# Autonomous floor scrubber with a ride-on step

**Who and why**
- Cleaning contractors in shopping centres, stations and warehouses. They want large floors swept, scrubbed and dried at night without a driver.
- Staff also drive it by hand between areas, standing on a step.

**Cleaning**
- Scrub and dry a path of at least 700 mm; sweep at least 1,000 mm.
- Clean water at least 120 L; dirty water at least 140 L.
- Hold 1.5 kg of loose litter.
- At least 2.5 hours of cleaning per charge.

**Driving**
- 1.2 m/s in transit.
- Ramps of 1 in 12 with full tanks.
- In transit, only the wheels it drives on may be within 30 mm of the floor.
- Turn round in an aisle 2 m wide.

**Size and mass**
- At most 1,300 mm wide, 1,500 mm high, and 1,800 mm long with the step stowed.
- At most 450 kg without water.

**Operator and safety**
- The step carries 1,000 N, anywhere on it; the handhold takes 300 N.
- It stops before it touches people, has an emergency stop, and never drives itself with its step down.

**Fits the existing dock**
- 36 V system; the dock charges at up to 44 V and 40 A.
- Two sprung power contacts on the centre line, 299 and 339 mm above the floor. The machine may arrive 40 mm off to either side.
- Bare contacts must be dead away from the dock.
- Water coupling on the centre line, 402 mm above the floor.

**Environment**
- Indoors, 5 to 40 °C, wet floors, detergent and grit.

**Service**
- Cleaners take out the scrubbing brushes and the litter without tools.
- The battery can be changed on site with a hoist.

**Volume**
- 500 machines a year.

**Design reasoning**

Axes: x runs aft, z up from the floor. Sizes are in mm.

## What the brief loads onto the machine

- **Gross mass.** 400 kg dry, about 300 kg of water with both tanks full, and 100 kg of operator make 800 kg.
- **Ramp.** 800 × 9.81 × (0.083 slope + 0.02 rolling) = 810 N.
- **Rear wheels.** About 2.6 kN each, with full tanks and the operator aboard.

## Design decisions

**1. One tank stands inside the other.** Stacked tanks would also fit the height, but both would then have to come off to lift out the battery. So the white hood is itself the clean tank, a ring round an open shaft, and the dirty tank stands in that shaft.
- Clean: about 0.5 m² × 0.276 m ≈ 140 L.
- Dirty: about 0.4 m² × 0.414 m, less stays and ribs, ≈ 160 L.
- With console, lid, dirty tank, shelf and battery strap out, the 400 wide battery lifts through the shaft, which is about 470 wide at its narrow part.

**2. The dirty tank is braced against its own vacuum.** At 18 kPa its roof carries 0.4 m² × 18 kPa = 7.2 kN. Flat polyethylene 7 thick would sink, so the roof is vaulted, the walls are ribbed, and six welded pipes hold roof and floor apart round the mouth. Under full vacuum the lid's seal seat may still sink by an estimated 4 to 6. So the foam seal is 20 thick and the lid bites 8 into it, which leaves at least 2; a bite of 4 would open.

**3. One front wheel drives and steers through ±90°.** At 90° the machine turns about the middle of its rear axle. The front corner sweeps 1.07 m and the tail under 0.6 m, so it turns in about 1.66 m. With ±60° the turning centre moves 690/tan 60° = 398 sideways and the turn needs about 2.2 m, which fails. Two driven rear wheels would also turn on the spot and grip better under an operator, but they trade the steering servo for a second wheel drive, and the nose would stand on a caster that swings round at every reversal.
- Traction: 810 N × 0.125 m = 101 N m on the ramp. The wheel gives 82 rated and 200 peak.
- Steering: a standing tyre 80 wide under 3.4 kN needs about 0.7 × 3,400 × 0.08/4 = 48 N m. A 200 W servo through 50:1 and an 80/20 gear pair gives 105 N m.
- Two 32008 taper bearings carry the post. The one-sided fork is S355, 10 thick and 176 wide. With 3.4 kN upright and half of that sideways at the floor, its top bend takes 3,400 × 0.065 + 1,700 × 0.258 = 660 N m, or 225 MPa.

**4. Rollers scrub and pick up litter.** Discs scrub too, but do not throw litter into a tray. Two counter-rotating rollers, 110 × 800, do both. Each has a 450 W motor; 78 and 32 pulleys bring 2,200 rpm down to 900. Two 330 side brushes widen the swept path to 1,160 and overlap the rollers by 150 a side.

**5. The scrub deck rests on the floor by its own weight.** The deck hangs on four parallel links. When its ram runs out, the pin rises in a 25 mm slot and about 30 kg rests on the rollers. Lifting takes about 300 N of the ram's 1,500 N.

**6. The squeegee trails and gives way.** Its blades follow an arc 1,024 wide and swing ±12° about an upright pin, so they follow the scrubbed path in wide turns. The arm is hinged 200 above the floor, so the squeegee moves aft as it rises and clears the tyres. Knobs clamp it in open slots, so it pulls out if it snags.

**7. The step folds and locks out self-driving.** Lowered, its side tabs bear under a 16 mm bar 55 ahead of the hinge. With 1,000 N on the outer edge, 285 behind the hinge, the bar takes 1,000 × 285/55 = 5.2 kN. The 5 mm S355 sides see about 105 MPa, or 210 if one side takes all. An inductive switch reports the folded step; with it down, the machine runs only while the pedal is held.

**8. Stopping does not depend on software.** Stop button, bumper edge, 2D safety lidar, step switch and pedal contacts feed a safety relay. It opens the main contactor and the actuators' 24 V rail, which also drops the wheel brake.

**9. The dock contacts are wider than the aiming error.** The brass strips are 104 long for ±40. An ideal diode keeps them dead from within.

## Making the pieces at 500 a year

- **Frame and brackets:** S235 sheet, laser cut and bent, with sawn 40 × 40 × 3 tube, welded and powder coated. The floor is one 8 mm sheet. No tooling, and changes are cheap.
- **Deck:** stainless 304, because it stands in detergent.
- **Tanks and lower body:** rotomoulded HDPE; hollow shapes of this size would need very large injection tools. Most holes are drilled after shrinkage, and oversize holes let the mouldings grow.
- **Flanks, console, lid, turret, pod:** injection-moulded ABS, for their windows, ribs and screw seats. The nose is vacuum formed. Its light bar and docking sensor stand on the lower edges of their windows, with 0.5 free above and at each side for the glue; at the windows' own size they would jam.
- **Rear wheels:** glass-filled nylon moulded over a turned steel liner, so the 6205 bearings sit in steel.
- **Shafts, gears, hubs:** turned; the gear teeth are hobbed and hardened.
- **Step mat, splash guards, skirts, seal, blades:** cut on steel-rule dies.
- **Bought:** drive wheel, motors, actuators, battery, fan, pump, sensors, brushes.

## Cables and hoses

- Electronics sit on one plate behind the nose. The controller's supply and safety-relay plugs are alike, so coding pins in different poles keep each lead out of the other's socket. The rear loom runs along the battery's left side.
- The drive wheel's three cables loop under the floor to allow ±90°.
- A 38 bore hose joins squeegee to tank and another joins tank to fan. The drain hose's mouth is clipped above the full level.

## Order of assembly

1. Weld and coat the frame; press in bushes and grommets.
2. Rear wheels, steering bearings, fork and drive wheel, servo.
3. Squeegee arm, bench-built deck, side brushes.
4. Scanner, contacts, bumper, electronics, pump, valves and fan.
5. Body sides and service panel; battery; shelf; hood, screwed from its open ends; dirty tank.
6. Tail and step, console and lidar, flanks, pod, nose, lid.

In service, with the skirt folded up, two thumb screws free a roller and one frees the tray.

## Check against the brief

The changes called for below are not yet in the model that follows, and hold up its release.

| Target | Verdict |
|---|---|
| Scrub and dry 700, sweep 1,000 | Met: 800 and 1,160; drying in tight turns to be tested |
| Water 120 / 140 L | Met by calculation: about 140 / 160 L; confirm by filling |
| Litter 1.5 kg | Met only if it packs to 1 kg/L, so missed with loose paper and dust; the tray holds about 1.5 L. It must grow, to a volume worked out from weighed litter; as the rear roller, the wheels and the squeegee's pivot hem it in, the deck must be laid out anew round it |
| 2.5 h per charge | To be tested: 7.2 kWh at about 2.4 kW is 3 h |
| 1.2 m/s | Met: 1.5 m/s |
| 1 in 12 ramp | Torque met on short ramps, above the continuous rating; the motor's maker must say how long it may give 101 N m. Grip not shown: 810 N on the driven wheel's 2.65 kN or so asks for 0.31, and more as the slope shifts weight aft. It is to be worked out from the centre of gravity, and wet grip to be tested; if it falls short, weight must move forward or the rear wheels must drive too |
| 30 mm clear in transit | Met: about 45 at the front blade's ends |
| Turn in 2 m | Met: about 1.66 m |
| Width 1,300, height 1,500, length 1,800 | Met: 1,160; 1,350; about 1,550 with the squeegee swung and raised |
| 450 kg dry | Met at an estimated 400 kg; weigh the first machine |
| Step 1,000 N | Steel met at the outer edge, against 355 MPa: 210 in a side, and 1,000 × 376/4/(89 × 5²/6) = 253 in the tread if only the strip behind the pedal bends; the polymer hinge bush, 6,200 N/(12 × 8) = 65 MPa if one side takes all, to be tested |
| Handhold 300 N | To be tested: its bosses are welded into polyethylene |
| Stops before contact | Missed at the tail, as no protective field covers it when it swings; ahead, to be tested at full speed, as the bumper is rigid. Safety lidars at both rear corners must stop the turn through the safety relay, which then needs more inputs. Their places and fields are to be worked out; with the step down, the fields must leave out its rider |
| Emergency stop; no self-driving with step down | Met by the relay circuit as long as the main contactor opens. If it welds shut, the drives stay live and the brake off, so a second one in series is needed, with the relay monitoring both |
| Dock and 36 V | Power met: strips at 299 and 339; the diode takes 60 V and 60 A, and the charging port 50 A, against the dock's 44 V and 40 A. Water missed: the coupling is at 402, but cannot take up 40 sideways itself. With a guiding funnel fixed to it, it must float that far to either side in a wider opening in the nose, clear of the posts that brace the nose just below; to be tested with the dock |
| Wet floors, 5 to 40 °C | To be tested |
| Brushes and litter without tools; battery by hoist | Met |
| 500 a year | Met by the chosen processes: about two machines a day, and a rotomould, the slowest tool, gives a part in about an hour |

**Weak spots I accept or must close**
- The operator stands 475 behind the rear axle and takes 1,000 × 475/690 = 690 N off the driven wheel. On a wet ramp that wheel may slip, and as it has the only brake, the machine could slide back with its operator. Both rear wheels need spring-applied brakes on the safety relay, with new hubs and axles to carry them, and their torque is to be worked out for the ramp at gross mass.
- The controller's ram drivers have no thermal vias. They suit short lifts only, and need vias and copper before boards are ordered.

design.py (build123d, millimetres) builds the pieces and their assembly, and ends with product, the parts list, where each made piece names the folder of its shop programs. Part 1 of 5:

FILE: design.py
"""Autonomous floor scrubber with a step to ride on: tricycle chassis, two roller brushes, two side brushes and a squeegee. The nose points to -x, the left side to -y."""
import math
from contextlib import contextmanager
from functools import cache

from build123d import *
from build123d.topology.three_d import BRepBuilderAPI_MakeSolid, downcast


# ---------------------------------------------------------------- body lines
BELT = 660  # where the white hood meets the dark body
CROWN = 1191
WAIST = 0.45  # the centre about which the plan's angles are measured, as a share of the length from the nose
PLAN = [(-664, 0), (-659, 100), (-646, 200), (-628, 280), (-601, 340), (-561, 387), (-510, 421), (-450, 443), (-380, 453), (-280, 461), (-150, 467),
        (0, 468), (200, 461), (350, 449), (460, 435), (545, 419), (595, 402), (623, 373), (634, 320), (638, 200), (640, 0)]
# height, nose, tail, half width, fullness
ROWS = [(CROWN, 120, 120, 0, 0.8), (1175, -122, 304, 188, 0.88), (1127, -336, 464, 324, 0.97), (1047, -490, 574, 400, 1.03), (950, -582, 621, 435, 1.06),
        (830, -634, 634, 455, 1.06), (BELT, -664, 640, 467, 1.03), (460, -675, 642, 473, 1.05), (110, -678, 644, 477, 1.06)]
CORNER, CORNER_TURN = 14, (6, 41, 58)  # the nose's corners stand proud of the hood; the angles at which they begin, are fullest and end
# creases of the band that sweeps up each flank, and of the one over the wheel arch: height, x, depth
SWEEP = [[(110, -232, 0), (290, -218, 0), (400, -207, 0), (530, -185, 0), (660, -140, 0), (790, -68, 0), (930, 20, 0)],
         [(110, -212, 0), (290, -198, 3), (400, -178, 4), (530, -138, 6), (660, -94, 6), (790, -28, 4), (930, 60, 0)],
         [(110, -95, 0), (290, -65, 5), (400, -28, 8), (530, 36, 10), (660, 130, 11), (790, 240, 8), (930, 400, 0)],
         [(110, -72, 0), (290, -34, 0), (400, 10, 0), (530, 95, 0), (660, 203, 0), (790, 312, 0), (930, 460, 0)]]
ARCH_SWEEP = [[(110, 55, 0), (290, 72, 0), (400, 104, 0), (530, 200, 0), (660, 400, 0)],
              [(110, 80, 0), (290, 102, 3), (400, 142, 5), (530, 265, 6), (660, 470, 0)],
              [(110, 130, 0), (210, 146, 2), (290, 175, 4), (370, 250, 5), (440, 375, 5), (500, 495, 3), (570, 530, 0), (660, 535, 0)],
              [(110, 160, 0), (210, 178, 0), (290, 222, 0), (370, 335, 0), (440, 495, 0), (500, 555, 0), (570, 565, 0), (660, 568, 0)]]
CABLE_WAY = 11  # depth of the trough under each flank panel


def both(half):
    """The corners of one side, followed by their mirror images across y = 0."""
    return half + [(x, -y, r) for x, y, r in half[::-1] if y]


def square(x0, x1, y0, y1, r=0):
    return [(x0, y0, r), (x1, y0, r), (x1, y1, r), (x0, y1, r)]


def circle_of(radius, count, first=0, about=(0, 0)):
    return [(about[0] + radius * math.cos(a := math.radians(first + 360 * i / count)), about[1] + radius * math.sin(a)) for i in range(count)]


def grid(xs, ys):
    return [(x, y) for x in xs for y in ys]


def pair(half, middle=0):
    return middle - half, middle + half

# ---------------------------------------------------------------- shop standards
CLEAR = {3: 3.4, 4: 4.5, 5: 5.5, 6: 6.6, 8: 9, 10: 11}  # clearance holes
COARSE, TAP_DRILL = {3: 0.5, 4: 0.7, 5: 0.8, 6: 1, 8: 1.25, 10: 1.5}, {3: 2.5, 4: 3.3, 5: 4.2, 6: 5, 8: 6.8, 10: 8.5}
GLAND, GLAND_PITCH = 20, 1.5  # EN 60423 M20
SINK = {4: 9, 5: 11.2}  # ISO 10642 heads
INSERT_D, INSERT_L = 7, 10  # closed-end insert M4
BOSSES = {"cover": (4, 14, 14), "clip": (6, 20, 18), "handle": (6, 28, 26), "foot": (8, 20, 22)}  # blind spin-weld bosses: thread, outside, length
RIVET_NUT = {4: (6, 11), 5: (7, 12), 6: (9, 14), 8: (11, 17)}  # hole, length
CLINCH = {3: (4.2, 6.3, 1.5), 4: (5.4, 7.9, 2), 5: (6.4, 8.7, 2)}  # self-clinching nuts: hole, body, its height
TIGHT, SQUEEZE = 0.035, 0.4  # on the radius of what is pressed in: if it is hard, if it is rubber
BEND = {1.5: 2, 2: 2.5, 3: 4, 4: 5, 5: 6, 6: 8, 8: 10, 10: 20}  # inside radius for each thickness
STANDING, HANGING = (Align.CENTER, Align.CENTER, Align.MIN), (Align.CENTER, Align.CENTER, Align.MAX)
UP, DOWN, FORE, AFT = (0, 0, 1), (0, 0, -1), (-1, 0, 0), (1, 0, 0)
SIDES = -1, 1  # left, right

# ---------------------------------------------------------------- frame
FLOOR_Z, FLOOR_T, FLOOR_Y = 298, 8, 404
FLOOR_TOP = FLOOR_Z + FLOOR_T
FLOOR_NOSE, FLOOR_TAIL = -636, 598
TUBE, TUBE_WALL = 40, 3
POST_X, POST_Y = (-430, 340), 385
SPAN = 2 * POST_Y - TUBE
FRAME_Y = POST_Y + TUBE // 2
BEAM_TOP = 600
BEARER_T, BEARER_Y, BEARER_Z, BEARER_X = 4, 336, 622, (-520, 570)  # the angles that the hood lies on: web, its lower edge, ends
HOOD_BOLTS, PILOT, PILOT_HOLE = [(-480, 370), (440, 365)], (14, 3), 18  # the hood grows by 3 with 20 K
FLANK_WAY = 25  # x at which the flanks' cables cross the bearers
RAIL_BOLTS = -370, -100, 200
RAIL_BOLT_Z, POST_BOLT_Z = FLOOR_TOP + TUBE // 2, 540
CROSS_X, ACCESS_D, FLOAT_HOLE = (POST_X[0], -250, POST_X[1]), 18, 11  # holes that let a moulding shrink and grow
TAIL_BOLTS, TAIL_SEAT = grid(pair(200), (338, 380)), 634  # y, z; x under their washers

# ---------------------------------------------------------------- hood (the clean water tank) and the dirty water tank that nests in it
HOOD_Z, HOOD_WALL = BELT + 2, 7
HOOD_EDGE = 13
SHAFT = both([(-406, 0, 700), (-378, 190, 200), (-300, 316, 130), (-150, 335, 400), (66, 334, 26), (66, 236, 45), (484, 236, 55)])
SHAFT_Z, SHAFT_DRAFT = 1085, 2.2  # the shaft has this outline at that height, and widens downward
TANK = [(-384, 0, 900)] + SHAFT[1:6] + [(425, 236, 55)]
TANK_PLAY, TANK_WALL, TANK_EDGE = 5, 7, 16
SHELF_T, SHELF_Y = 4, 225
TANK_Z, TANK_TOP = BEAM_TOP + SHELF_T, 1105
ROOF_FLAT, ROOF_R = 185, 400  # flat round the mouth and behind it, and from there vaulted
TANK_REAR = TANK[-1][0] - TANK_PLAY
MOUTH_X, MOUTH_D, SEAL_R, SEAL_T, SEAL_BITE = -130, 290, 165, 20, 8
STAY_R, STAY_D, STAY_BORE, STAY_PROUD = 208, 40, 32.6, 6  # six pipes hold roof and floor apart round the mouth, and their ends centre the seal
STAYS = [circle_of(STAY_R, 1, side * angle, (MOUTH_X, 0))[0] for angle in (20, 70, 125) for side in SIDES]  # closer behind, where no wall is near
SEAL_RING = SEAL_R - 8, STAY_R - STAY_D / 2 - 1
TANK_PORTS = {"suction": (0, 1062), "fan": (110, 1062)}  # y, z: their lips lie 20 above the full tank
PORT_D, PORT_TAIL, PORT_OUT = 44, 38, 29
TANK_DRAIN, OUTLET_D, DRAIN_TAIL = (380, -170), 32, 25  # in the floor
TANK_LEVEL, DIRTY_FULL, RIB_R = (200, 120), 1025, 24
WALL_RIBS = [(-378, 10), (TANK_REAR, 55), (TANK_REAR, -75)] + [(x, side * y) for x, y in ((-358, 170), (-215, 320), (-60, 329), (235, 231)) for side in SIDES]  # against 18 kPa of vacuum
ROOF_RIBS, FLOOR_RIBS = grid((130, 270), [165]), [(-185, 250), (0, 260), (140, 165), (280, 165)]  # x, half length
HOOD_PORTS = {"Feed cock": (470, -285), "Fill fitting": (-560, 260), "Drain cock": (535, 262), "Overflow pipe": (555, 62)}  # in the underside
HOOD_LEVEL, CLEAN_FULL, OVERFLOW_Z = (545, -60), 945, 960  # 143 and 150 litres
FILLER_Y, FILLER_Z = 150, 990
HANDLE_X, HANDLE_Y, HANDLE_SPAN, HANDLE_D, HANDLE_RISE = 443, -308, 122, 18, 2.5
HOSE_CLIP = -130, 1000  # the hose's mouth stands above the full tank

# ---------------------------------------------------------------- white covers
COVER_T, COVER_GAP = 3.2, 0.3  # flanks, console and pod lie on the hood, not in it
LID = both([(-412, 0, 706), (-383, 193, 206), (-304, 321, 136), (-150, 340, 406), (61, 339, 24)])
LID_T = 3.5
GRIP = square(-246, -198, -46, 46, 7)
GRIP_FLOOR, LID_RIB_Y, LID_RIB_Z = 1124, 70, 1120
CONSOLE = both([(64, 282, 6), (566, 282, 70)])
PLATEAU = both([(68, 0, 500), (140, 236, 100), (520, 243, 50)])
PLATEAU_Z, SLOPE_X, SLOPE_ANGLE = 1199, 300, 17
SLOPE = Plane(Pos(SLOPE_X, 0, PLATEAU_Z) * Rot(0, SLOPE_ANGLE, 0))
CONSOLE_SCREWS = [(95, 267), (274, 270), (440, 272)]
SCREEN_U, SCREEN_RISE, SCREEN_SIZE = 136, 13, (158, 262)
STOP_BUTTON, KEY_SWITCH = (244, -194), (268, 200)
BUTTONS, HAND_WHEEL = [(92, -198), (168, -198)], (150, 208)  # on the slope
PANEL_HOLE = 22.5  # IEC 60947-5-1 D22
TURRET_X, TURRET_R, TURRET_TOP, TURRET_BOLTS = 202, 116, 1290, 107
LIDAR_Z, LIDAR_D, MOUNT_BOLTS = 1278, 106, grid(pair(20), pair(62))
FLANK = Plane(Pos(300, -410, 980) * Rot(65, 0, 0))
FLANK_OUTLINE = [(-397, -309, 4), (-176, -309, 4), (-95, -205, 500), (130, -48, 500), (232, 70, 70), (218, 130, 30), (70, 168, 500), (-64, 166, 22), (-135, 62, 500), (-322, -150, 500)]
FLANK_SCREWS = [(-64, 680), (115, 685), (8, 817), (205, 788), (106, 939), (323, 884), (254, 1110), (390, 1102), (500, 1066)]  # x, z
FLANK_SONAR = 40, 693
BULGE = [(-68, -84), (-110, -36), (-102, 34), (-47, 102), (45, 124), (122, 101), (146, 56), (92, -8), (17, -66)]
BULGE_ROWS = [(-24, 1.24), (-6, 1.08), (12, 0.9), (30, 0.73), (48, 0.55), (62, 0.38), (71, 0.21), (75, 0.04)]  # height, scale
SCOOP = Plane(Pos(-36, -8, 24) * Rot(0, 0, 24) * Rot(0, -6, 0))
POD = Plane(Pos(-615, 0, 880) * Rot(0, -69, 0))
POD_OUTLINE = both([(-156, 0, 110), (-128, 96, 70), (-40, 120, 110), (117, 54, 30)])
POD_BULGE, POD_EYE, POD_WINDOW = (22, 0, -34), Plane((8, 0, 8.5)), square(74, 96, -29, 29, 3)
POD_PEGS, PEG_D, GROMMET, PEG_SOCKET = [(-100, -72), (-100, 72), (70, -52), (70, 52)], 5, (12, 16), (18, 20)
DUCT_U, DUCT_D, DUCT_BORE, DUCT_L = 78, 50, 44, 230  # it ends 6 or more beyond the shaft's wall
OVAL, GROOVE = square(-127, -57, -65, 65, 32), 1.4
EYE_LEAN, EYE_W = 22, 62  # the wall that a camera looks through
CAMERA = 56, 20, 12

# ---------------------------------------------------------------- dark covers
BODY_TOP, BODY_BOTTOM, BODY_WALL = BELT - 3, 155, 5
SEAM_X, SPLIT_Y = -425, 335  # the body is split at the rear corners
BODY_INSIDE = both([(-700, FRAME_Y, 0), (380, FRAME_Y, 200), (FLOOR_TAIL, 372, 70)])
AXLE_X, WHEEL_R, ARCH_R = 350, 125, 162
DOOR_X, DOOR_Z, DOOR_R, DOOR_Y, DOOR_WALL = -2, 400, 62, -428, 4
HINGE_Y, HINGE_Z, HINGE_SCREWS = -469, 555, (495, 615)
CATCH_Z = 530
FINGER_X, DOCK_NOTCH = -351, square(-378, -270, 606, 700, 14)
PANEL = [(SEAM_X, 166, 0), (-330, 166, 60), (-262, 158, 40), (-190, 125, 30), (250, 125, 0), (250, 303, 0), (SEAM_X, 303, 0)]
PANEL_WALL, PANEL_Y, PANEL_FRONT_Y = 3.5, 452, 432
PANEL_INSIDE = both([(-500, PANEL_FRONT_Y, 0), (-362, PANEL_FRONT_Y, 10), (-338, PANEL_Y - 2, 10), (-300, PANEL_Y, 100), (400, PANEL_Y, 0)])
STUD_Z, STUD_HOLE, STUD_NECK, HANGER_T = (276, 190), 12, 6, 4  # the panels pull off
PANEL_HANGERS = [(-385, PANEL_FRONT_Y, 1), (-145, PANEL_Y, 2), (80, PANEL_Y, 1)]  # x, y, studs
NOSE_Z, NOSE_T = 234, 4
LIP_TOP, LIP_Z, LIP_WALL = 195, 166, 4
RECESS = square(-136, 136, 456, 554, 36)
RECESS_X, RECESS_Z = -600, 505
LIGHT = square(-423, 423, 592, 622, 14)
NOSE_NOTCH = square(-48, 48, 642, 680, 12)
DOCK_EYE = square(118, 138, 252, 280, 7)
CONTACT_Z, CONTACT_SIZE, CONTACT_SCREWS = (299, 339), (104, 22), 40
PORT_Z, NOSE_SCREW = 402, (-438, 442)
NOSE_STUDS, NOSE_POST_D, NOSE_POST_THREAD = grid(pair(70), [376]), 20, 14  # y, z: they take the dock's push into the frame
NOSE_SONAR, CORNER_SONAR = (198, 530), (-452, 528)
SONAR_PITCH, SONAR_D = 27, 20
BUMPER = both([(-709, 0, 1350), (-640, 446, 200), (-355, 479, 0)])
BUMPER_Z, BUMPER_TUBE, BUMPER_D, BUMPER_T, BUMPER_END = 146, 22, 34, 6, (36, -22, 18)  # the end piece: diameter, foot and top
DRAIN_WAY, DRAIN_D = (-215, TANK_Z - PORT_OUT), 40

# ---------------------------------------------------------------- wheels and steering
TRACK_Y, TYRE_W, RIM_R = 385, 70, 106
LEG_Y, LEG_T = 378, 8
SPLASH, SPLASH_SCREWS = square(-55, 160, 35, 172, 8), grid(pair(32), [150])  # from the axle
BEARING_SEATS = 2, 42  # 6205, from the hub's inner face
LINER_D, LINER_TOP, LINER_LAND = 58, 66, 46  # the steel liner that they sit in
HUB_RIBS = 8, 16  # on the dish, and behind it
END_THREAD, SPACER_BORE = 20, 26
STEER_X = -340
FORK_TOP, FORK_Y, FORK_W, FORK_T, FRONT_TYRE_W = 268, 70, 176, 10, 80
DRIVE_BOLTS, POST_BOLTS, HOUSING_BOLTS = circle_of(70, 6), circle_of(39, 6), circle_of(52, 6, 30)
TAPER, SHAFT_SEAL = (40, 68, 19), (50, 8)  # 32008; DIN 3760 AS 50 x 68 x 8
HOUSING_Z, HOUSING_L, HOUSING_D = FLOOR_Z - SHAFT_SEAL[1], 90, 82
GEAR_Z, GEAR_L, GEAR_BORE, KEY = HOUSING_Z + HOUSING_L - SHAFT_SEAL[1], 44, 38, (10, 8, 32)  # DIN 6885 A 10 x 8
TEETH_Z, SERVO_SHAFT, SERVO_KEY = (14, 32), 14, 5  # DIN 6885 A 5 x 5
KEY_DEPTH, KEYWAY_TOP, PINION_KEYWAY, RELIEF, PINION_SCREW = 5, GEAR_BORE / 2 + 3.3, SERVO_SHAFT / 2 + 2.3, 2, 7.5
MODULE, GEAR_TEETH, PINION_TEETH, BACKLASH = 2, 80, 20, 0.1
PINION_Y, PINION_Z = MODULE * (GEAR_TEETH + PINION_TEETH) // 2, 372
SERVO_Z, SERVO_BOLTS, SERVO_FEET = 416, circle_of(35, 4, 45), grid(pair(CROSS_X[1] - STEER_X), pair(18))
CROSS_TOP = FLOOR_TOP + TUBE

# ---------------------------------------------------------------- scrub deck
DECK_X, ROLLER_R, ROLLER_L = 25, 55, 800
ROLLER_X = pair(65, DECK_X)
DECK_FRONT, DECK_REAR, DECK_TOP, DECK_Y, SIDE_T = -105, 212, 118, 401, 6
SIDE_Y = DECK_Y + SIDE_T
MOTOR_Z, MOTOR_BOLTS, CARRIER_BOLTS, CARRIER_D = 170, circle_of(35, 4, 45), circle_of(32, 3, 90), 50
ROLLER_BEARING, SPINDLE_AF, SPINDLE_GRIP = (17, 40, 17.5), 24, 30  # 3203
IDLER_R, IDLER_SCREWS = ROLLER_R + 5, [(-65, -22), (-45, 50)]  # from the roller's axis, -x toward the deck's middle
PULLEY_R, PULLEY_Y, PULLEY_W, BELT_W = (39, 16), 422, 13, 11.7
BELT_SPAN = math.dist((ROLLER_X[0], ROLLER_R), (DECK_X, MOTOR_Z))
GUARD_RIM, GUARD_TOP, GUARD_WALL, GUARD_SCREWS = 7, 32, 2.5, grid((56, 86), [0])  # from the deck's side; along the belt
SKIRT, SKIRT_Y, SKIRT_T, SKIRT_SCREWS = square(-92, 208, 3, 150, 4), SIDE_Y + 35, 3, grid((-78, 112, 194), [138])
THIN_T = 1.5
TRAY, TRAY_Y, TRAY_STOP = square(157, 205, 28, 76), SIDE_Y + 20, (181, 83)
SPRAY, SPRAY_D, SPRAY_JETS, JET_D = (-93, 105), 12, range(-350, 351, 100), 1
LINK_Y, LINK_T, LINK_EYE = 221, 8, 15
FRAME_PIVOTS, DECK_PIVOTS = [(-360, 105), (-360, 185)], [(-122, 65), (-122, 145)]
LINK_L = math.dist(FRAME_PIVOTS[0], DECK_PIVOTS[0])
CLEVIS_W, CLEVIS_T, CLEVIS_H, PIN_D, PIN_HOLE, LUG_T = 44, 3, 25, 8, 8.4, 6
LUG_Y = CLEVIS_W / 2 + 1  # the welded lift lugs stand wider than a bent clevis, at the edges of the ram's window
LIFT_X, LIFT_TOP, DECK_LIFT, DECK_FLOAT = -84, 420, (-10, 80), 25  # between its end switches; run out, the ram lets the deck lie on the floor by its own 30 kg

# ---------------------------------------------------------------- side brushes
BRUSH_X, BRUSH_Y, BRUSH_R, BRUSH_TOP, BRUSH_RIM = -298, 415, 165, 82, 15
COLUMN_X, COLUMN_Y, COLUMN_BOLTS, FOOT_BOLTS = -208, 378, grid(pair(28), [0]), grid(pair(8), [0])
BRUSH_LIFT = -BRUSH_RIM - 5, 40
ARM_TOP, ARM_EDGE, HUB_SCREW, GEARMOTOR_BOLTS, BRUSH_BOLTS = 115, 447, 15, circle_of(25, 4, 45), circle_of(22, 3, 60)

# ---------------------------------------------------------------- squeegee
ARC_X, BEAM_R, BEAM_W, BEAM_Z, BEAM_H, BEAM_ANGLE = -632, 1279, 44, 34, 30, 23
SQUEEGEE_TOP = BEAM_Z + BEAM_H
BLADE_T, BLADE_H, STRAP_T, STRAP_Z, STRAP_ANGLES = 4, 62, 2, (37, 61), (-22.2, -15.5, -9.5, -2.5, 2.5, 9.5, 15.5, 22.2)
NOTCH, NOTCH_ANGLES = 8, range(-20, 21, 8)
BUFFER_ANGLE, BUFFER_R, DAM = 21, 50, (45, 30)
CASTER_X, CASTER_Y, CASTER_R, CASTER_KNOB, TONGUE_BOLTS = 706, 385, 37, 657, (579, 597)
CASTER_Z, TONGUE_T = CASTER_R + 3, 8  # the blades lean by 3 before the casters bear
ARM_KNOBS, ARM_T, SUCTION_D = grid([643], pair(100)), 6, 34
KING_X, STOP_X, STOP_D, STOP_L, SLEEVE_D, SLEEVE_Z = 250, 205, 26, 80, 45, (92, 286)
CHEEK_T, ARM_HINGE, RAM_TOP, RAM_X = 6, (290, 200), (350, 262), 480  # hinged high, the squeegee rises rearward, clear of the tyres and the body at any swing
DECK_EYE, ARM_EYE = (LIFT_X, DECK_TOP + CLEVIS_H), (RAM_X, SQUEEGEE_TOP + ARM_T + CLEVIS_H)
RAM_WAY = Vector(RAM_TOP[0] - ARM_EYE[0], 0, RAM_TOP[1] - ARM_EYE[1]).normalized()
SWING = round(math.degrees(math.asin((SLEEVE_D - STOP_D) / 2 / (KING_X - STOP_X))), 2)
SQUEEGEE_STROKE, SQUEEGEE_FLOAT = (-3, 16), 7  # between its end switches; run out, the ram lets the squeegee follow the floor
CHEEK_Y = SLEEVE_D / 2 + CHEEK_T
ARM_SHOULDER, ARM_PLAY = 12, 1.5  # each rib floats on its screw's shoulder, with this much room to the cheek and to the head
RIB_Y = CHEEK_Y + ARM_PLAY + 1  # behind its bush's flange

# ---------------------------------------------------------------- operator's step
STEP_PIVOT, STEP_BAR, BAR_D = (675, 235), (620, 259), 16
STEP_Y, STEP_T, STEP_TOP, STEP_SIDE, STEP_TAB = 188, 5, 520, 28, 68
STEP_HANGER_Y = STEP_Y + 1.5  # a bush's flange, and 0.5 of play
PEDAL_AT, TREADLE, TREADLE_H, PEDAL_DEPTH = (70, 385), (60, 90), 14, 30  # y, z as folded
PEDAL_BOLTS, STEP_SWITCH = grid(pair(42), pair(35)), (STEP_PIVOT[0] + 2, 274)
MAT, MAT_HOLE = square(12 - STEP_Y, STEP_Y - 12, 275, STEP_TOP - 24, 10), 16
MAT_HOLES = [p for p in grid(range(-140, 141, 70), range(315, 500, 55)) if math.dist(p, PEDAL_AT) > TREADLE[0]]
TREAD_X = 648
MAGNET_Z, MAGNET = STEP_TOP - 12, (20, 10)  # 50 N through the paint, against 10 N from starting up a slope

# ---------------------------------------------------------------- electrics and water
HANGER_X, HANGER_Y, BUMPER_BOLTS = -515, 215, grid(pair(17), [36])
SCANNER_X, SCANNER_BOLTS = -588, grid([0], pair(22))
BLOCK_Z, BLOCK_T, BLOCK_BOLTS = (280, 358), 24, grid(pair(11), [345])
BATTERY = (-37.5, 313.5), 200, 280  # x, half width, height: 6.5 clear of the lift lugs and of the rear cross tube
TERMINALS = grid((-150, -100), (526, 440))  # y, z: load and charging
STRAP_BOLTS = grid(pair(22, sum(BATTERY[0]) / 2), pair(BATTERY[1] + 26))
STRAP_W, STRAP_PLAY, PAD_T, PAD_FITTED = 76, 4, 8, 5.8
PAD = square(*pair(STRAP_W / 2), *pair(BATTERY[1] - 10), 5)
SHELF_BOLTS = grid(POST_X, pair(190))
RACK_X, RACK_T, RACK_Z, RACK_DEPTH = POST_X[0] - TUBE / 2, 3, (350, 598), 70
RACK_BOLTS, RACK_POSTS, RACK_WAYS = grid(pair(POST_Y), (375, 540)), grid(pair(328), (382, 548)), grid((-228, -70, 70, 228), [472])
UNITS = {"Computer": ((-228, 538), (170, 96, 52)), "Safety relay": ((-70, 538), (100, 70, 60)), "Steering drive": ((70, 538), (116, 80, 36)), "Traction drive": ((228, 538), (160, 96, 54)),
         "Converter": ((-70, 410), (116, 70, 40)), "Contactor": ((70, 410), (96, 64, 58)), "Brush drive": ((228, 410), (160, 86, 44))}  # y, z; width, height, depth
BOARD, BOARD_AT, BOARD_HOLES, BOARD_T = (170, 86), (-228, 410), grid(pair(80), pair(38)), 1.6
OUTPUTS = "DECK", "SQUEEGEE", "LEFT", "RIGHT", "PUMP", "VALVE", "FILL", "LIGHT"
PLUGS = {"SUPPLY": (-70, 34), "RELAY": (-56, 34), **{name: (-40 + 15 * i, 34) for i, name in enumerate(OUTPUTS)},
         "CAN": (-62, -35), "SWD": (-42, -35), "CONSOLE": (-20, -35), "CLEAN": (8, -35), "DIRTY": (28, -35)}  # pin 1 of each of the board's connectors
SERVICE_Y, SERVICE_BOLTS, SERVICE_PORTS = -345, grid((-205, -45), [-318]), {"switch": ((-175, 500), PANEL_HOLE), "socket": ((-90, 500), 40.5)}
FAN, FAN_BOLTS, FAN_FOOT = (478, 170), circle_of(84, 3, 90), 20
PUMP, PUMP_BOLTS, VALVE, VALVE_BOLTS = (490, -170), grid(pair(34), [0]), (400, -130), grid(pair(24), [0])
FILL_VALVE, DIODE, DIODE_BOLTS = (-560, 168), (-150, -200), grid(pair(44), [0])
FAN_OUTLET, EXHAUST_Y, EXHAUST_D = 130, 300, 44
FEED_TAIL, FILL_TAIL, OVERFLOW_TAIL = 6.4, 13, 19  # for hoses of 6, 12 and 19 bore
LIFT_WAYS, STEP_WAY = grid([-300], pair(292)), (555, -62)
FLOOR_WAYS = {70: [(520, 0)], 20: [(SCANNER_X + 52, 0), *LIFT_WAYS, STEP_WAY],
              36: [(400, -55), (-150, -130), HOOD_PORTS["Drain cock"], HOOD_PORTS["Overflow pipe"]]}  # grommets, by their hole
DRIVE_GLANDS, ROLLER_GLANDS, BRUSH_GLANDS = grid(range(STEER_X - 32, STEER_X + 33, 32), [-135]), grid([-150], pair(88)), grid([-300], pair(255))
GLANDS = DRIVE_GLANDS + ROLLER_GLANDS + BRUSH_GLANDS
CONTACT_T, CONTACT_THREAD = 25, 13
CONTACT_SLEEVE = 10, BLOCK_T + 1  # outside, length: the cable's lug is clamped on brass, not on the block
CLIP_SCREW = 36


# ================================================================ outlines and lofts
def run(corners, left=0.0, closed=False):
    """Lines and arcs through corners (x, y, radius), moved sideways to the left."""
    n, marks = len(corners), []
    for i, (x, y, r) in enumerate(corners):
        here = Vector(x, y)
        a = (here - Vector(*corners[i - 1][:2])).normalized() if closed or i else None
        b = (Vector(*corners[(i + 1) % n][:2]) - here).normalized() if closed or i < n - 1 else a
        a = a or b
        turn = math.atan2(a.cross(b).Z, a.dot(b))
        side = Vector(-a.Y - b.Y, a.X + b.X).normalized()
        here += side * (left / math.cos(turn / 2))
        r = max(r - math.copysign(1, turn) * left, 0) if r and abs(turn) > 1e-9 else 0
        lead = r * math.tan(abs(turn) / 2)
        marks.append((here - a * lead, here + side * math.copysign(r / math.cos(turn / 2) - r, turn), here + b * lead))
    edges = []
    for i, (start, middle, end) in enumerate(marks):
        if (end - start).length > 1e-6:
            edges.append(Edge.make_three_point_arc(start, middle, end))
        if (closed or i < n - 1) and (marks[(i + 1) % n][0] - end).length > 1e-6:
            edges.append(Edge.make_line(end, marks[(i + 1) % n][0]))
    return edges


def outline(corners, grow=0.0):
    """The flat face within corners (x, y, radius), grown all round."""
    area = sum(a[0] * b[1] - a[1] * b[0] for a, b in zip(corners, corners[1:] + corners[:1]))
    return Face(Wire(run(corners if area > 0 else corners[::-1], -grow, True)))


def prism(corners, low, high, grow=0.0, at=Plane.XY, draft=0.0):
    """An outline drawn out from low to high; with draft it narrows toward high."""
    if not draft:
        return Solid.extrude(at.offset(low) * outline(corners, grow), at.z_dir * (high - low))
    ends = (low, grow), (high, grow - abs(high - low) * math.tan(math.radians(draft)))
    return Solid.make_loft([(at.offset(z) * outline(corners, g)).outer_wire() for z, g in ends], ruled=True)


def sharp(solid, least=25):
    """The edges at which two faces of a solid meet at an angle."""
    beside = {}
    for face in solid.faces():
        for edge in face.edges():
            beside.setdefault(edge, []).append(face)
    return [e for e, f in beside.items() if len(f) == 2 and f[0].normal_at(e @ 0.5).get_angle(f[1].normal_at(e @ 0.5)) > least]


def blunt(solid, r):
    return solid.fillet(r, sharp(solid)).solid()


def toleranced(shape, f=5e5):
    """A free-form body with the modelling tolerance of a large moulding, 0.05."""
    return shape.scale(1 / f, about=(0, 0, 0)).scale(f, about=(0, 0, 0))


def through(knots, values):
    """A natural cubic spline, as a function."""
    n, h = len(knots), [b - a for a, b in zip(knots, knots[1:])]
    c, d = [0.0] * n, [0.0] * n
    for i in range(1, n - 1):
        m = 2 * (h[i - 1] + h[i]) - h[i - 1] * c[i - 1]
        c[i], d[i] = h[i] / m, (6 * ((values[i + 1] - values[i]) / h[i] - (values[i] - values[i - 1]) / h[i - 1]) - h[i - 1] * d[i - 1]) / m
    for i in range(n - 2, 0, -1):
        d[i] -= c[i] * d[i + 1]

    def at(t):
        i = min(max(sum(t >= k for k in knots) - 1, 0), n - 2)
        a = (knots[i + 1] - t) / h[i]
        return a * values[i] + (1 - a) * values[i + 1] + ((a ** 3 - a) * d[i] + ((1 - a) ** 3 - 1 + a) * d[i + 1]) * h[i] ** 2 / 6
    return at


def solve(f, lo, hi):
    rising = f(hi) > f(lo)
    for _ in range(30):
        lo, hi = (lo, (lo + hi) / 2) if (f((lo + hi) / 2) > 0) == rising else ((lo + hi) / 2, hi)
    return lo


def level(z):
    """Sections lie closer together toward the crown."""
    return math.sqrt(CROWN - z)


def unit_plan():
    nose, tail, half = PLAN[0][0], PLAN[-1][0], max(y for _, y in PLAN)
    mid = nose + WAIST * (tail - nose)
    unit = [((mid - x) / (mid - nose if x < mid else tail - mid), y / half) for x, y in PLAN]
    turn, far = [math.atan2(v, u) for u, v in unit], [math.hypot(u, v) for u, v in unit]
    return through([-a for a in turn[3:0:-1]] + turn + [math.tau - a for a in turn[-2:-5:-1]], far[3:0:-1] + far + far[-2:-5:-1])


REACH = unit_plan()
COLUMNS = [through([level(r[0]) for r in ROWS], [r[k] for r in ROWS]) for k in (1, 2, 3, 4)]


def spot(a, t):
    """The body's smooth surface at level t and angle a from the nose, round the left side."""
    nose, tail, half, full = (c(t) for c in COLUMNS)
    mid, r = nose + WAIST * (tail - nose), 1 + (REACH(abs(math.remainder(a, math.tau))) - 1) * full
    u = -r * math.cos(a)
    return Vector(mid + u * (mid - nose if u < 0 else tail - mid), -r * math.sin(a) * half, CROWN - t * t)


def outward(a, t):
    return (spot(a, t + 0.01) - spot(a, t - 0.01)).cross(spot(a + 0.01, t) - spot(a - 0.01, t)).normalized()


@cache
def creases(upper):
    out = []
    for rows in SWEEP if upper else SWEEP + ARCH_SWEEP:
        t = [level(z) for z, _, _ in rows[::-1]]
        turn = [solve(lambda a: spot(a, level(z)).X - x, 0, math.pi) for z, x, _ in rows[::-1]]
        out.append((through([0, t[0] / 2, *t], [turn[0] + 0.1, turn[0] + 0.1, *turn]) if rows in SWEEP else through(t, turn),
                    lambda u, t0=t[0], f=through(t, [d for _, _, d in rows[::-1]]): max(f(u), 0) * min(max(u - t0, 0) / 1.5, 1)))
    return out


def sunk(a, t, depth, flat, inset):
    p = spot(a, t) - outward(a, t) * (inset + depth)
    return Vector(p.X, p.Y, (spot(math.pi / 2, t) - outward(math.pi / 2, t) * inset).Z) if flat else p


def corner_share(a, t):
    begin, full, end = CORNER_TURN
    off = abs(math.degrees(a)) - full
    return math.cos(math.pi / 2 * min(max(off / (end - full), off / (begin - full)), 1)) ** 2 * math.tanh((BELT + 10 - CROWN + t * t) / 50)


def body_section(t, inset, flat, proud):
    """Below the belt: one curve from each crease to the next."""
    left = [(turn(t), depth(t)) for turn, depth in creases(False)]
    marks, edges = [(-left[0][0], 0), *left, *((math.tau - a, d) for a, d in left[::-1])], []
    for k, ((a0, d0), (a1, d1)) in enumerate(zip(marks, marks[1:])):
        def place(f):
            a = a0 + f * (a1 - a0)
            return sunk(a, t, d0 + f * (d1 - d0) - proud * corner_share(a, t), flat, inset)
        steps = 24 if k == 0 else 44 if k == len(left) else 1 if k % 2 else 4
        ways = [(place(f + 1e-3) - place(f - 1e-3)) / 2e-3 for f in (0, 1)]
        edges.append(Edge.make_spline([place(i / steps) for i in range(steps + 1)], ways, parameters=[i / steps for i in range(steps + 1)], scale=False))
    return Wire(edges)


def hood_section(t, inset, trough, flat):
    """Above the belt: one closed curve, on which the creases are soft."""
    fixed, moved = ([0, *(turn(u) for turn, _ in creases(True)), math.pi] for u in (level(790), t))
    turn, depths = through(fixed, moved), [0, *(depth(t) for _, depth in creases(True)), 0]
    deep, half = trough * math.sin(math.pi / 2 * min(max((t - 11) / 5, 0), 1)) ** 2, []
    for k, steps in enumerate((14, 2, 10, 3, 22)):
        for f in (i / steps for i in range(steps)):
            s, ease = fixed[k] + f * (fixed[k + 1] - fixed[k]), f * f * (3 - 2 * f)
            hollow = deep * math.sin(math.pi * min(max((f - 0.1) / 0.8, 0), 1)) ** 2 if k == 2 else 0
            half.append((s, sunk(turn(s), t, depths[k] + ease * (depths[k + 1] - depths[k]) + hollow, flat, inset)))
    ring = [(math.pi, sunk(math.pi, t, 0, flat, inset))] + [(math.tau - s, Vector(p.X, -p.Y, p.Z)) for s, p in half[:0:-1]] + [(math.tau + s, p) for s, p in half]
    return Wire([Edge.make_spline([p for _, p in ring], periodic=True, parameters=[s for s, _ in ring] + [3 * math.pi])])


@cache
def dome(inset=0.0, trough=0):
    """The outer form above the belt, as a solid, moved in by inset."""
    top, bottom, n = 0.35, level(BELT - 30), 18
    return Solid.make_loft([hood_section(top + (bottom - top) * i / n, inset, trough, i in (0, n)) for i in range(n + 1)])


@cache
def hull(inset=0.0, proud=0):
    """The outer form below the belt."""
    top, bottom, n = level(BELT + 15), level(100), 16
    return Solid.make_loft([body_section(top + (bottom - top) * i / n, inset, i in (0, n), proud) for i in range(n + 1)])


def surface(form, start, way):
    """The tangent plane, z outward, where a line from outside first meets a form."""
    face = min(((hit[0] - Vector(start)).length, i, *hit) for i, f in enumerate(form.faces()) for hit in f.find_intersection_points(Axis(start, way)))
    point, normal = face[2:]
    along = Vector(1, 0, 0) if abs(normal.X) < 0.9 else Vector(0, 1, 0)
    return Plane(point, (along - normal * along.dot(normal)).normalized(), normal)


def pocket(corners, floor, top, r, grow=0.0, at=Plane.XY, draft=0.0):
    """What a pocket takes away: an outline at its floor, which is rounded by r, opening toward top; grown all round."""
    lean = math.radians(draft)
    face = outline(corners, grow * (1 - math.sin(lean)) / math.cos(lean))
    cutter = Solid.extrude_taper(face, (0, 0, top - floor + grow), -draft) if draft else Solid.extrude(face, (0, 0, top - floor + grow))
    return cutter.fillet(r + grow, cutter.edges().group_by(Axis.Z)[0]).solid().moved(at.location * Pos(0, 0, floor - grow))


def slab(low, high):
    return prism(square(-800, 800, -600, 600), low, high)


def bent(points, t):
    """The section of a bent sheet: one face runs through the points, and the metal lies to their left."""
    turns = [0] + [(Vector(b) - Vector(a)).cross(Vector(c) - Vector(b)).Z for a, b, c in zip(points, points[1:], points[2:])] + [0]
    corners = [(*p, turn and BEND[t] + t * (turn > 0)) for p, turn in zip(points, turns)]
    one, other = run(corners), run(corners, t)
    return Face(Wire(one + other + [Edge.make_line(one[0] @ 0, other[0] @ 0), Edge.make_line(one[-1] @ 1, other[-1] @ 1)]))


def holes(d, points, plane=Plane.XY, reach=12):
    """Holes in the piece being built, as far as reach to either side of the plane."""
    with Locations(*[plane * Pos(*p) for p in points]):
        Cylinder(d / 2, 2 * reach, mode=Mode.SUBTRACT)


def blind(d, depth, seats):
    """Blind tapped holes in the piece being built; the drill goes two pitches further."""
    core, end = TAP_DRILL[d] / 2, depth + 2 * COARSE[d]
    tool = revolved([(0, 0), (d / 2, 0), (d / 2, -depth), (core, -depth), (core, -end), (0, -end - 0.6 * core)])
    add([tool.moved(seat.location) for seat in seats], mode=Mode.SUBTRACT)


def drilled(bores):
    """Holes (plane, diameter, depth) in a moulding that is being built."""
    add([Solid.make_cylinder(d / 2, depth + 3, plane.offset(-depth)) for plane, d, depth in bores], mode=Mode.SUBTRACT)


def revolved(points):
    """The body of revolution about z of a profile (radius, z)."""
    return Solid.revolve(Face(Wire.make_polygon([(r, 0, z) for r, z in points])), 360, Axis.Z)


def walled(outside, inside):
    """A closed hollow body."""
    return Solid(BRepBuilderAPI_MakeSolid(outside.shell().wrapped, downcast(inside.shell().wrapped.Reversed())).Solid())


def facing(point, way, across=None):
    """A plane at a point whose z points along way."""
    return Plane(point, z_dir=way) if across is None else Plane(point, across, way)


def flipped(plane):
    """The same place on the other side of the machine."""
    return Plane(*[(v.X, -v.Y, v.Z) for v in (plane.origin, plane.x_dir, plane.z_dir)])


# ================================================================ tanks
def on_top(x, y, inset=0.0):
    return surface(dome(inset), (x, y, 1400), DOWN)


def on_flank(x, z, inset=0.0):
    return surface(dome(inset), (x, -600, z), (0, 1, 0))


def under_pod(u, y, square_on=False):
    """Where the hood lies under a point of the pod; z is the pod's, or square to the hood."""
    seat = surface(dome(), POD.from_local_coords((u, y, 60)), -POD.z_dir)
    way = seat.z_dir if square_on else POD.z_dir
    return Plane(seat.origin, POD.y_dir.cross(way), way)


@cache
def cover_screws():
    """Where the console's and the flanks' screws enter the hood."""
    console, flank = [on_top(x, -y) for x, y in CONSOLE_SCREWS], [on_flank(*p) for p in FLANK_SCREWS]
    return console + [flipped(p) for p in console], flank, [flipped(p) for p in flank]


@cache
def handle_seat():
    """The plane of the two bosses that the grab handle stands on."""
    a, b = on_top(HANDLE_X - 60, HANDLE_Y + 5), on_top(HANDLE_X + 58, HANDLE_Y + 3)
    along, up = (b.origin - a.origin).normalized(), a.z_dir + b.z_dir
    return Plane((a.origin + b.origin) / 2, along, up - along * up.dot(along)).offset(HANDLE_RISE)


@cache
def hood_fittings():
    return {"bolts": [facing((x, side * y, HOOD_Z), DOWN) for x, y in HOOD_BOLTS for side in SIDES],
            "pod": [under_pod(*p) for p in POD_PEGS], "duct": under_pod(DUCT_U, 0, True), "handle": [Plane(handle_seat() * Pos(x, 0)) for x in pair(HANDLE_SPAN / 2)],
            "under": [facing((*p, HOOD_Z), DOWN) for p in (*HOOD_PORTS.values(), HOOD_LEVEL)],
            "filler": surface(dome(), (800, FILLER_Y, FILLER_Z), FORE), "clip": surface(dome(), (800, *HOSE_CLIP), FORE)}


def hood_bores():
    at, through_wall = hood_fittings(), HOOD_WALL + 4
    return ([(p, BOSSES["cover"][1], through_wall + 1) for group in cover_screws() for p in group] + [(at["clip"], BOSSES["clip"][1], through_wall)]
            + [(p, BOSSES["handle"][1], through_wall + 7) for p in at["handle"]] + [(p, 20, through_wall) for p in at["under"] + at["bolts"]]
            + [(p, PEG_SOCKET[0], through_wall + 2) for p in at["pod"]] + [(at["filler"], 50, through_wall + 3), (at["duct"], DUCT_D, DUCT_L + 22)])


def shaft(inset=0.0):
    """The room that the dirty tank stands in. Its core leaves downward with the mould's base."""
    return prism(SHAFT, BEAM_TOP, CROWN + 50, inset + (SHAFT_Z - BEAM_TOP) * math.tan(math.radians(SHAFT_DRAFT)), draft=SHAFT_DRAFT)


@cache
def hood_form(inset=0):
    ring = (dome(inset, CABLE_WAY) & slab(HOOD_Z + inset, CROWN + 9)) - shaft(inset)
    return blunt(ring.solid(), HOOD_EDGE - inset + 0.4 * bool(inset))


@cache
def make_hood():
    outside, inside, bores = hood_form(), hood_form(HOOD_WALL), hood_bores()
    with BuildPart() as hood:
        add(walled(outside, inside))
        drilled(bores)
    return toleranced(hood.part)


def vault(inset):
    """All that lies under the dirty tank's roof."""
    top, r, reach = TANK_TOP - inset, ROOF_R - inset, 250
    eave = Vector(ROOF_FLAT + reach, 0, top - r + math.sqrt(r * r - reach * reach))
    corners = [eave, (eave.X, 0, BEAM_TOP), (0, 0, BEAM_TOP), (0, 0, top), (ROOF_FLAT, 0, top)]
    half = Face(Wire([Edge.make_tangent_arc(corners[-1], AFT, eave), *(Edge.make_line(a, b) for a, b in zip(corners, corners[1:]))]))
    sides = [Solid.extrude(half.rotate(Axis.Z, turn), (700, 0, 0)) for turn in (90, -90)]
    return (Solid.revolve(half.rotate(Axis.Z, 90), 180, Axis.Z) + sides).moved(Pos(MOUTH_X, 0))


@cache
def tank_form(inset=0):
    def bead(x, half, z, away, grow):
        return blunt(Solid.make_cylinder(RIB_R + grow, 2 * (half + grow), facing((x, -half - grow, z), (0, 1, 0), away)), RIB_R + grow - 12)
    r = RIB_R + inset
    form = prism(both(TANK), TANK_Z + inset, TANK_TOP + r, -TANK_PLAY - inset)
    form = (form - [Solid.make_cylinder(r, TANK_TOP, facing((x, y, TANK_Z - r), UP, (x, 4 * y, 0))) for x, y in WALL_RIBS]).solid()
    form = blunt((form.fillet(TANK_EDGE + 4 - inset, ShapeList(sharp(form)).filter_by(Axis.Z)) & vault(inset)).solid(), TANK_EDGE - inset)
    form = blunt((form - [bead(*rib, TANK_Z, DOWN, inset) for rib in FLOOR_RIBS]).solid(), TANK_WALL + 3 - inset)
    return blunt((form + [bead(*rib, TANK_TOP - TANK_WALL, DOWN, -inset) for rib in ROOF_RIBS]).solid(), TANK_WALL + inset)


def tank_ports():
    """Suction, fan, drain and level switch; an elbow turns along its seat's -y."""
    return [facing((TANK_REAR, *p), AFT, (0, 1, 0)) for p in TANK_PORTS.values()] + [facing((*TANK_DRAIN, TANK_Z), DOWN, (0, -1, 0)), facing((*TANK_LEVEL, TANK_TOP), UP)]


def tank_bores():
    stays = [(facing((*p, z), way), STAY_D, TANK_WALL + 5) for z, way in ((TANK_TOP, UP), (TANK_Z, DOWN)) for p in STAYS]
    return [(port, d, TANK_WALL + 3) for port, d in zip(tank_ports(), (PORT_D, PORT_D, OUTLET_D, 20))] + stays


@cache
def make_dirty_tank():
    with BuildPart() as tank:
        add(walled(tank_form(), tank_form(TANK_WALL)))
        holes(MOUTH_D, [(MOUTH_X, 0, TANK_TOP)])
        drilled(tank_bores())
    return toleranced(tank.part)


# ================================================================ white covers: each is an outer body less the mould's core
def lying(frame, inset):
    return dome(inset).moved(frame.location.inverse())


def eye(frame, length, grow=0.0):
    """A scoop that runs out toward -x; a camera looks along it through the leaning wall at its end."""
    top, lean = 70, math.radians(EYE_LEAN)
    ends = [(z, grow / math.cos(lean) + z * math.tan(lean), EYE_W / 2 + grow + z * 0.12) for z in (-grow, top)]
    return Solid.make_loft([(frame.offset(z) * outline(square(-length - grow - z / 4, x, -y, y))).outer_wire() for z, x, y in ends], ruled=True)


def eye_window(frame, high):
    """The hole in that wall, which the mould shuts off along its pull."""
    corners = [frame.from_local_coords((z * math.tan(math.radians(EYE_LEAN)), y, z)) for z, y in ((3, -25), (3, 25), (high, 25), (high, -25))]
    way = frame.x_dir * (COVER_T / math.cos(math.radians(EYE_LEAN)) / 2)
    return prism([(p.X + way.X * k, p.Y + way.Y * k, 0) for p, k in zip(corners, (0, 0, 1, 1))], -60, 90)


def eye_seat(frame, rise):
    """The back of that wall, z toward the view."""
    return Plane(frame * Rot(0, EYE_LEAN - 90, 0) * Pos(rise, 0, -COVER_T) * Rot(0, 0, 90))


@cache
def lid_bodies():
    tip, lean = TANK_TOP + SEAL_T - SEAL_BITE, 130 * math.tan(math.radians(0.8))
    section = [(SEAL_R - 0.7, 0, tip), (SEAL_R + 0.7, 0, tip), (SEAL_R + 0.7 + lean, 0, tip + 130), (SEAL_R - 0.7 - lean, 0, tip + 130)]
    rib = Solid.revolve(Face(Wire.make_polygon(section)), 360, Axis.Z).moved(Pos(MOUTH_X, 0))
    grip = [pocket(GRIP, GRIP_FLOOR, CROWN, 4, g, draft=6) for g in (0, LID_T)]
    reach = SEAL_R - 11
    webs = [square(*pair(0.7, MOUTH_X), *pair(reach))] + [square(*pair(math.sqrt(reach ** 2 - y ** 2), MOUTH_X), *pair(0.7, y)) for y in pair(LID_RIB_Y)]  # against the vacuum
    return (dome() & prism(LID, 1060, CROWN + 9)) - grip[0], dome(LID_T) - grip[1] - rib - [prism(web, LID_RIB_Z, tip + 125, draft=-0.6) for web in webs]


@cache
def make_lid():
    outer, core = lid_bodies()
    with BuildPart() as lid:
        add(outer)
        add(core, mode=Mode.SUBTRACT)
    return toleranced(lid.part)


def plateau(inset):
    lean, low = math.radians(14), 1030
    face = Plane.XY.offset(low) * outline(PLATEAU, (PLATEAU_Z - low) * math.tan(lean) - inset / math.cos(lean))
    block = Solid.extrude_taper(face, (0, 0, PLATEAU_Z - inset - low), 14) - prism(square(-50, 400, -400, 400), -inset, 200, at=SLOPE)
    block = block.solid().fillet(8 - inset, [e for e in sharp(block.solid()) if (e @ 0.5).Z > low + 1]).solid()
    u, y = SCREEN_SIZE[0] / 2 + 4, SCREEN_SIZE[1] / 2 + 4
    return block + pocket(square(-u, u, -y, y, 12), 0, SCREEN_RISE + 6, 4, -inset, Plane(SLOPE * Pos(SCREEN_U, 0, SCREEN_RISE) * Rot(180, 0, 0)), 28)

def console_bores():
    flat = [(p, PANEL_HOLE) for p in (STOP_BUTTON, KEY_SWITCH)] + [((TURRET_X, 0), 40)] + [((TURRET_X + x, y), CLEAR[5]) for x, y in MOUNT_BOLTS]
    flat += [(p, CLEAR[4]) for p in circle_of(TURRET_BOLTS, 4, 45, (TURRET_X, 0))]
    return ([(facing((*p, PLATEAU_Z), UP), d, COVER_T + 1.5) for p, d in flat] + [(Plane(SLOPE * Pos(*p)), PANEL_HOLE, COVER_T + 3) for p in BUTTONS + [HAND_WHEEL]]
            + [(p.offset(COVER_GAP + COVER_T), CLEAR[4], COVER_T + 3) for p in cover_screws()[0]])


def screen_window():
    corners = square(SCREEN_U - 68, SCREEN_U + 68, -120, 120, 4)
    return [(SLOPE.from_local_coords((u, y, SCREEN_RISE)).X, y, r) for u, y, r in corners]


@cache
def console_bodies():
    outer = (dome(-COVER_GAP - COVER_T) + plateau(0)) & prism(CONSOLE, 1000, 1260)
    return outer - prism(screen_window(), 1100, 1260), dome(-COVER_GAP) + plateau(COVER_T)


@cache
def make_console():
    (outer, core), bores = console_bodies(), console_bores()
    with BuildPart() as console:
        add(outer)
        add(core, mode=Mode.SUBTRACT)
        drilled(bores)
    return toleranced(console.part)


def bulge(drop):
    rings = [Edge.make_spline([(x * f, y * f, z - drop) for x, y in BULGE], periodic=True, parameters=list(range(len(BULGE) + 1))) for z, f in BULGE_ROWS]
    return Solid.make_loft([Wire([ring]) for ring in rings])


@cache
def flank_bodies():
    outer = (lying(FLANK, -COVER_GAP - COVER_T) + bulge(0)) & prism(FLANK_OUTLINE, -120, 90)
    return outer - eye(SCOOP, 110) - eye_window(SCOOP, 23), lying(FLANK, -COVER_GAP) + (bulge(4) - eye(SCOOP, 110, COVER_T))


@cache
def flank_sonar():
    return on_flank(*FLANK_SONAR, -COVER_GAP - COVER_T)


def sonar_bores(seat, depth=8):
    return [(Plane(seat * Pos(x, 0)), SONAR_D, depth) for x in pair(SONAR_PITCH / 2)]


def flank_bores():
    back = FLANK.location.inverse()
    return [(Plane(back * p.offset(COVER_GAP + COVER_T).location), CLEAR[4], COVER_T + 3) for p in cover_screws()[1]] + sonar_bores(Plane(back * flank_sonar().location))


@cache
def make_left_flank():
    (outer, core), bores = flank_bodies(), flank_bores()
    with BuildPart() as flank:
        add(outer)
        add(core, mode=Mode.SUBTRACT)
        drilled(bores)
    return toleranced(flank.part)


@cache
def make_right_flank():
    left = make_left_flank()
    with BuildPart() as flank:
        add(left)
        mirror(about=Plane.XZ, mode=Mode.REPLACE)
    return flank.part


def pod_bulge(inset):
    ball = Solid.make_sphere(1, facing((0, 0, 0), (0, 1, 0), DOWN)).transform_geometry(Matrix([[68 - inset, 0, 0, 0], [0, 96 - inset, 0, 0], [0, 0, 66 - inset, 0], [0, 0, 0, 1]]))
    return ball.moved(Pos(POD_BULGE)) & slab(-16, 60)


@cache
def pod_bodies():
    outer = (lying(POD, -COVER_GAP - COVER_T) + pod_bulge(0)) & prism(POD_OUTLINE, -60, 60)
    core = (lying(POD, -COVER_GAP) + pod_bulge(COVER_T)) - eye(POD_EYE, 60, COVER_T)
    u = (OVAL[0][0] + OVAL[1][0]) / 2
    lines = outline(OVAL, GROOVE) - outline(OVAL), outline(square(*pair(GROOVE / 2, u), -52, 52)) + outline(square(*pair(25, u), *pair(GROOVE / 2)))
    grooves = [Solid.extrude(face.face(), (0, 0, 60)).moved(Pos(0, 0, -40)) - lying(POD, 0.8 - COVER_GAP - COVER_T) for face in lines]
    for point in POD_PEGS:
        core -= Solid.make_cone(PEG_D / 2 - 0.15, PEG_D / 2 + 0.1, 16, Plane((*point, POD.to_local_coords(under_pod(*point).origin).Z - 11)))
    return outer - [eye(POD_EYE, 60) + eye_window(POD_EYE, 15), prism(POD_WINDOW, -30, 30, draft=-1), *grooves], core


@cache
def make_pod():
    outer, core = pod_bodies()
    with BuildPart() as pod:
        add(outer)
        add(core, mode=Mode.SUBTRACT)
    return toleranced(pod.part)


def turret_line():
    return [(TURRET_R, 0, 0), (89, 0, 14), (LIDAR_D / 2 + 9, TURRET_TOP - PLATEAU_Z - COVER_T, 3), (LIDAR_D / 2 + 1.5, TURRET_TOP - PLATEAU_Z - COVER_T, 0)]


def turret_core():
    line = run(turret_line())
    ends = [line[-1] @ 1, Vector(0, (line[-1] @ 1).Y), Vector(0, 0), line[1] @ 0]
    return Solid.revolve(Plane.XZ * Face(Wire(line[1:] + [Edge.make_line(a, b) for a, b in zip(ends, ends[1:])])), 360, Axis.Z)


@cache
def make_turret():
    inner, outer = run(turret_line()), run(turret_line(), -COVER_T)
    with BuildPart() as turret:
        with BuildSketch(Plane.XZ):
            add(Face(Wire(inner + outer + [Edge.make_line(inner[0] @ 0, outer[0] @ 0), Edge.make_line(inner[-1] @ 1, outer[-1] @ 1)])))
        revolve(axis=Axis.Z)
        holes(CLEAR[4], circle_of(TURRET_BOLTS, 4, 45))
    return toleranced(turret.part)


# ================================================================ dark covers
def across(corners, grow=0.0):
    """A side view, drawn right through the machine."""
    return prism(corners, -600, 600, grow, Plane.XZ)


def ahead(corners, grow=0.0):
    """A front view (y, z), drawn through the nose."""
    return prism(corners, -750, SEAM_X - 20, grow, Plane.YZ)


def roller(x, z, r):
    return Solid.make_cylinder(r, 1200, facing((x, -600, z), (0, 1, 0)))


def insert_pin(seat, grow=0):
    """The mould's pin that leaves the hole for an insert; grown by the wall, the boss round it."""
    pin = Solid.make_cylinder(INSERT_D / 2 + grow, INSERT_L + grow + 3, seat.offset(-INSERT_L - grow))
    return pin.fillet(grow, pin.edges().filter_by(GeomType.CIRCLE).sort_by(Axis(seat.origin, seat.z_dir))[:1]) if grow else pin


def body_nuts(side):
    """The rivet nuts' seats and threads; their holes are drilled once the moulding has shrunk."""
    bolts = [(x, RAIL_BOLT_Z) for x in RAIL_BOLTS] + [(POST_X[1], POST_BOLT_Z)]
    hinge = [(DOOR_X + 22, z) for z in HINGE_SCREWS] if side < 0 else []
    return [(facing((x, side * FRAME_Y, z), (0, -side, 0)), d) for d, points in ((8, bolts), (5, hinge)) for x, z in points]


def body_bores(side):
    return [(seat, RIVET_NUT[d][0], BODY_WALL + 4) for seat, d in body_nuts(side)]


@cache
def body_form(side, inset=0):
    form = hull(inset) & prism(square(SEAM_X, 700, side * SPLIT_Y, side * 600), BODY_BOTTOM + inset, BODY_TOP - inset, -inset)
    form -= [prism(BODY_INSIDE, 90, 700, inset), roller(AXLE_X, WHEEL_R, ARCH_R + inset), across([(-500, 90, 0), (300, 90, 0), (300, 270, 0), (253, 270, 3), (253, FLOOR_TOP, 3), (-500, FLOOR_TOP, 0)], inset)]
    if side < 0:
        form -= [across(square(-600, DOOR_X, DOOR_Z, 800, DOOR_R), inset), roller(FINGER_X, DOOR_Z + 7, 24 + inset)]
    else:
        form -= across(DOCK_NOTCH, inset)
    return form.solid()


def hollow(outside, inside, bores=()):
    """A double-walled moulding with its drilled holes."""
    with BuildPart() as moulding:
        add(walled(outside, inside))
        if bores:
            drilled(bores)
    return toleranced(moulding.part)


@cache
def make_left_body():
    return hollow(body_form(-1), body_form(-1, BODY_WALL), body_bores(-1))


@cache
def make_right_body():
    return hollow(body_form(1), body_form(1, BODY_WALL), body_bores(1))


def magnet_seat():
    return facing((TREAD_X - MAGNET[1], 0, MAGNET_Z), AFT)


def treadle_hole(play):
    """Round the pedal's treadle, seen from behind with the step folded."""
    return square(*pair(TREADLE[0] / 2 + play, PEDAL_AT[0]), *pair(TREADLE[1] / 2 + play, PEDAL_AT[1]), 6 + play)


def tail_pins(grow):
    """What the mould leaves free: a tunnel and a seat for each screw, the seat and the insert's hole for the step's magnet, and a pocket for the folded pedal."""
    def seat(plane, r):
        return blunt(Solid.make_cylinder(r + grow, 30 + grow, plane.offset(-grow)), 0.5 + grow)
    tunnels = [Solid.make_cylinder(FLOAT_HOLE / 2 + grow, 80, facing((FLOOR_TAIL - 20, *p), AFT)) + seat(facing((TAIL_SEAT, *p), AFT), 12) for p in TAIL_BOLTS]
    return tunnels + [insert_pin(magnet_seat(), grow) + seat(magnet_seat(), MAGNET[0] / 2 + 2), pocket(treadle_hole(6), TREAD_X - TREADLE_H - 3, 670, 3, grow, Plane.YZ, 3)]


def drain_way(grow=0):
    return Solid.make_cylinder(DRAIN_D / 2 + grow, 80, facing((FLOOR_TAIL - 20, *DRAIN_WAY), AFT))


@cache
def tail_form(inset=0):
    form = hull(inset) & prism(square(500, 700, 3 - SPLIT_Y, SPLIT_Y - 3), FLOOR_TOP + 4 + inset, BODY_TOP - inset, -inset)
    return (form - prism(BODY_INSIDE, 90, 700, inset) - [drain_way(inset)] - tail_pins(inset)).solid()


@cache
def make_tail():
    return hollow(tail_form(), tail_form(BODY_WALL))


@cache
def door_form(inset=0):
    view = [(SEAM_X + 1, DOOR_Z + 3, 0), (DOOR_X - 5, DOOR_Z + 3, DOOR_R - 4), (DOOR_X - 5, BODY_TOP, 0), (SEAM_X + 1, BODY_TOP, 0)]
    return (hull(inset) & prism(view, inset - DOOR_Y, 600, -inset, Plane.XZ)).solid()


def door_bores():
    return [(facing((x, DOOR_Y, z), (0, 1, 0)), RIVET_NUT[5][0], DOOR_WALL + 4) for x, z in [(DOOR_X - 28, z) for z in HINGE_SCREWS] + [(POST_X[0] + 34, CATCH_Z)]]


@cache
def make_door():
    return hollow(door_form(), door_form(DOOR_WALL), door_bores())


def panel_bores(side):
    return [(facing((x, side * y, z), (0, -side, 0)), RIVET_NUT[5][0], PANEL_WALL + 4) for x, y, count in PANEL_HANGERS for z in STUD_Z[:count]]


@cache
def panel_form(side, inset=0):
    form = hull(inset) & prism(PANEL, -side * 400, -side * 600, -inset, Plane.XZ)
    form -= [prism(PANEL_INSIDE, 90, 400, inset), roller(AXLE_X, WHEEL_R, ARCH_R - 12 + inset), across(square(-500, -374, LIP_TOP - 4, NOSE_Z + 2, 22), inset)]
    return form.solid()


@cache
def make_left_panel():
    return hollow(panel_form(-1), panel_form(-1, PANEL_WALL), panel_bores(-1))


@cache
def make_right_panel():
    return hollow(panel_form(1), panel_form(1, PANEL_WALL), panel_bores(1))


def bumper_line(inward=0.0):
    return Wire(run(BUMPER[2::-1] + BUMPER[:2:-1], inward))


def lip_screws():
    return [tuple(bumper_line(41) @ f)[:2] for f in (0.16, 0.39, 0.61, 0.84)]


def lip_bores():
    return [(facing((*p, BUMPER_Z + BUMPER_T / 2), DOWN), RIVET_NUT[5][0], LIP_WALL + 3) for p in lip_screws()]
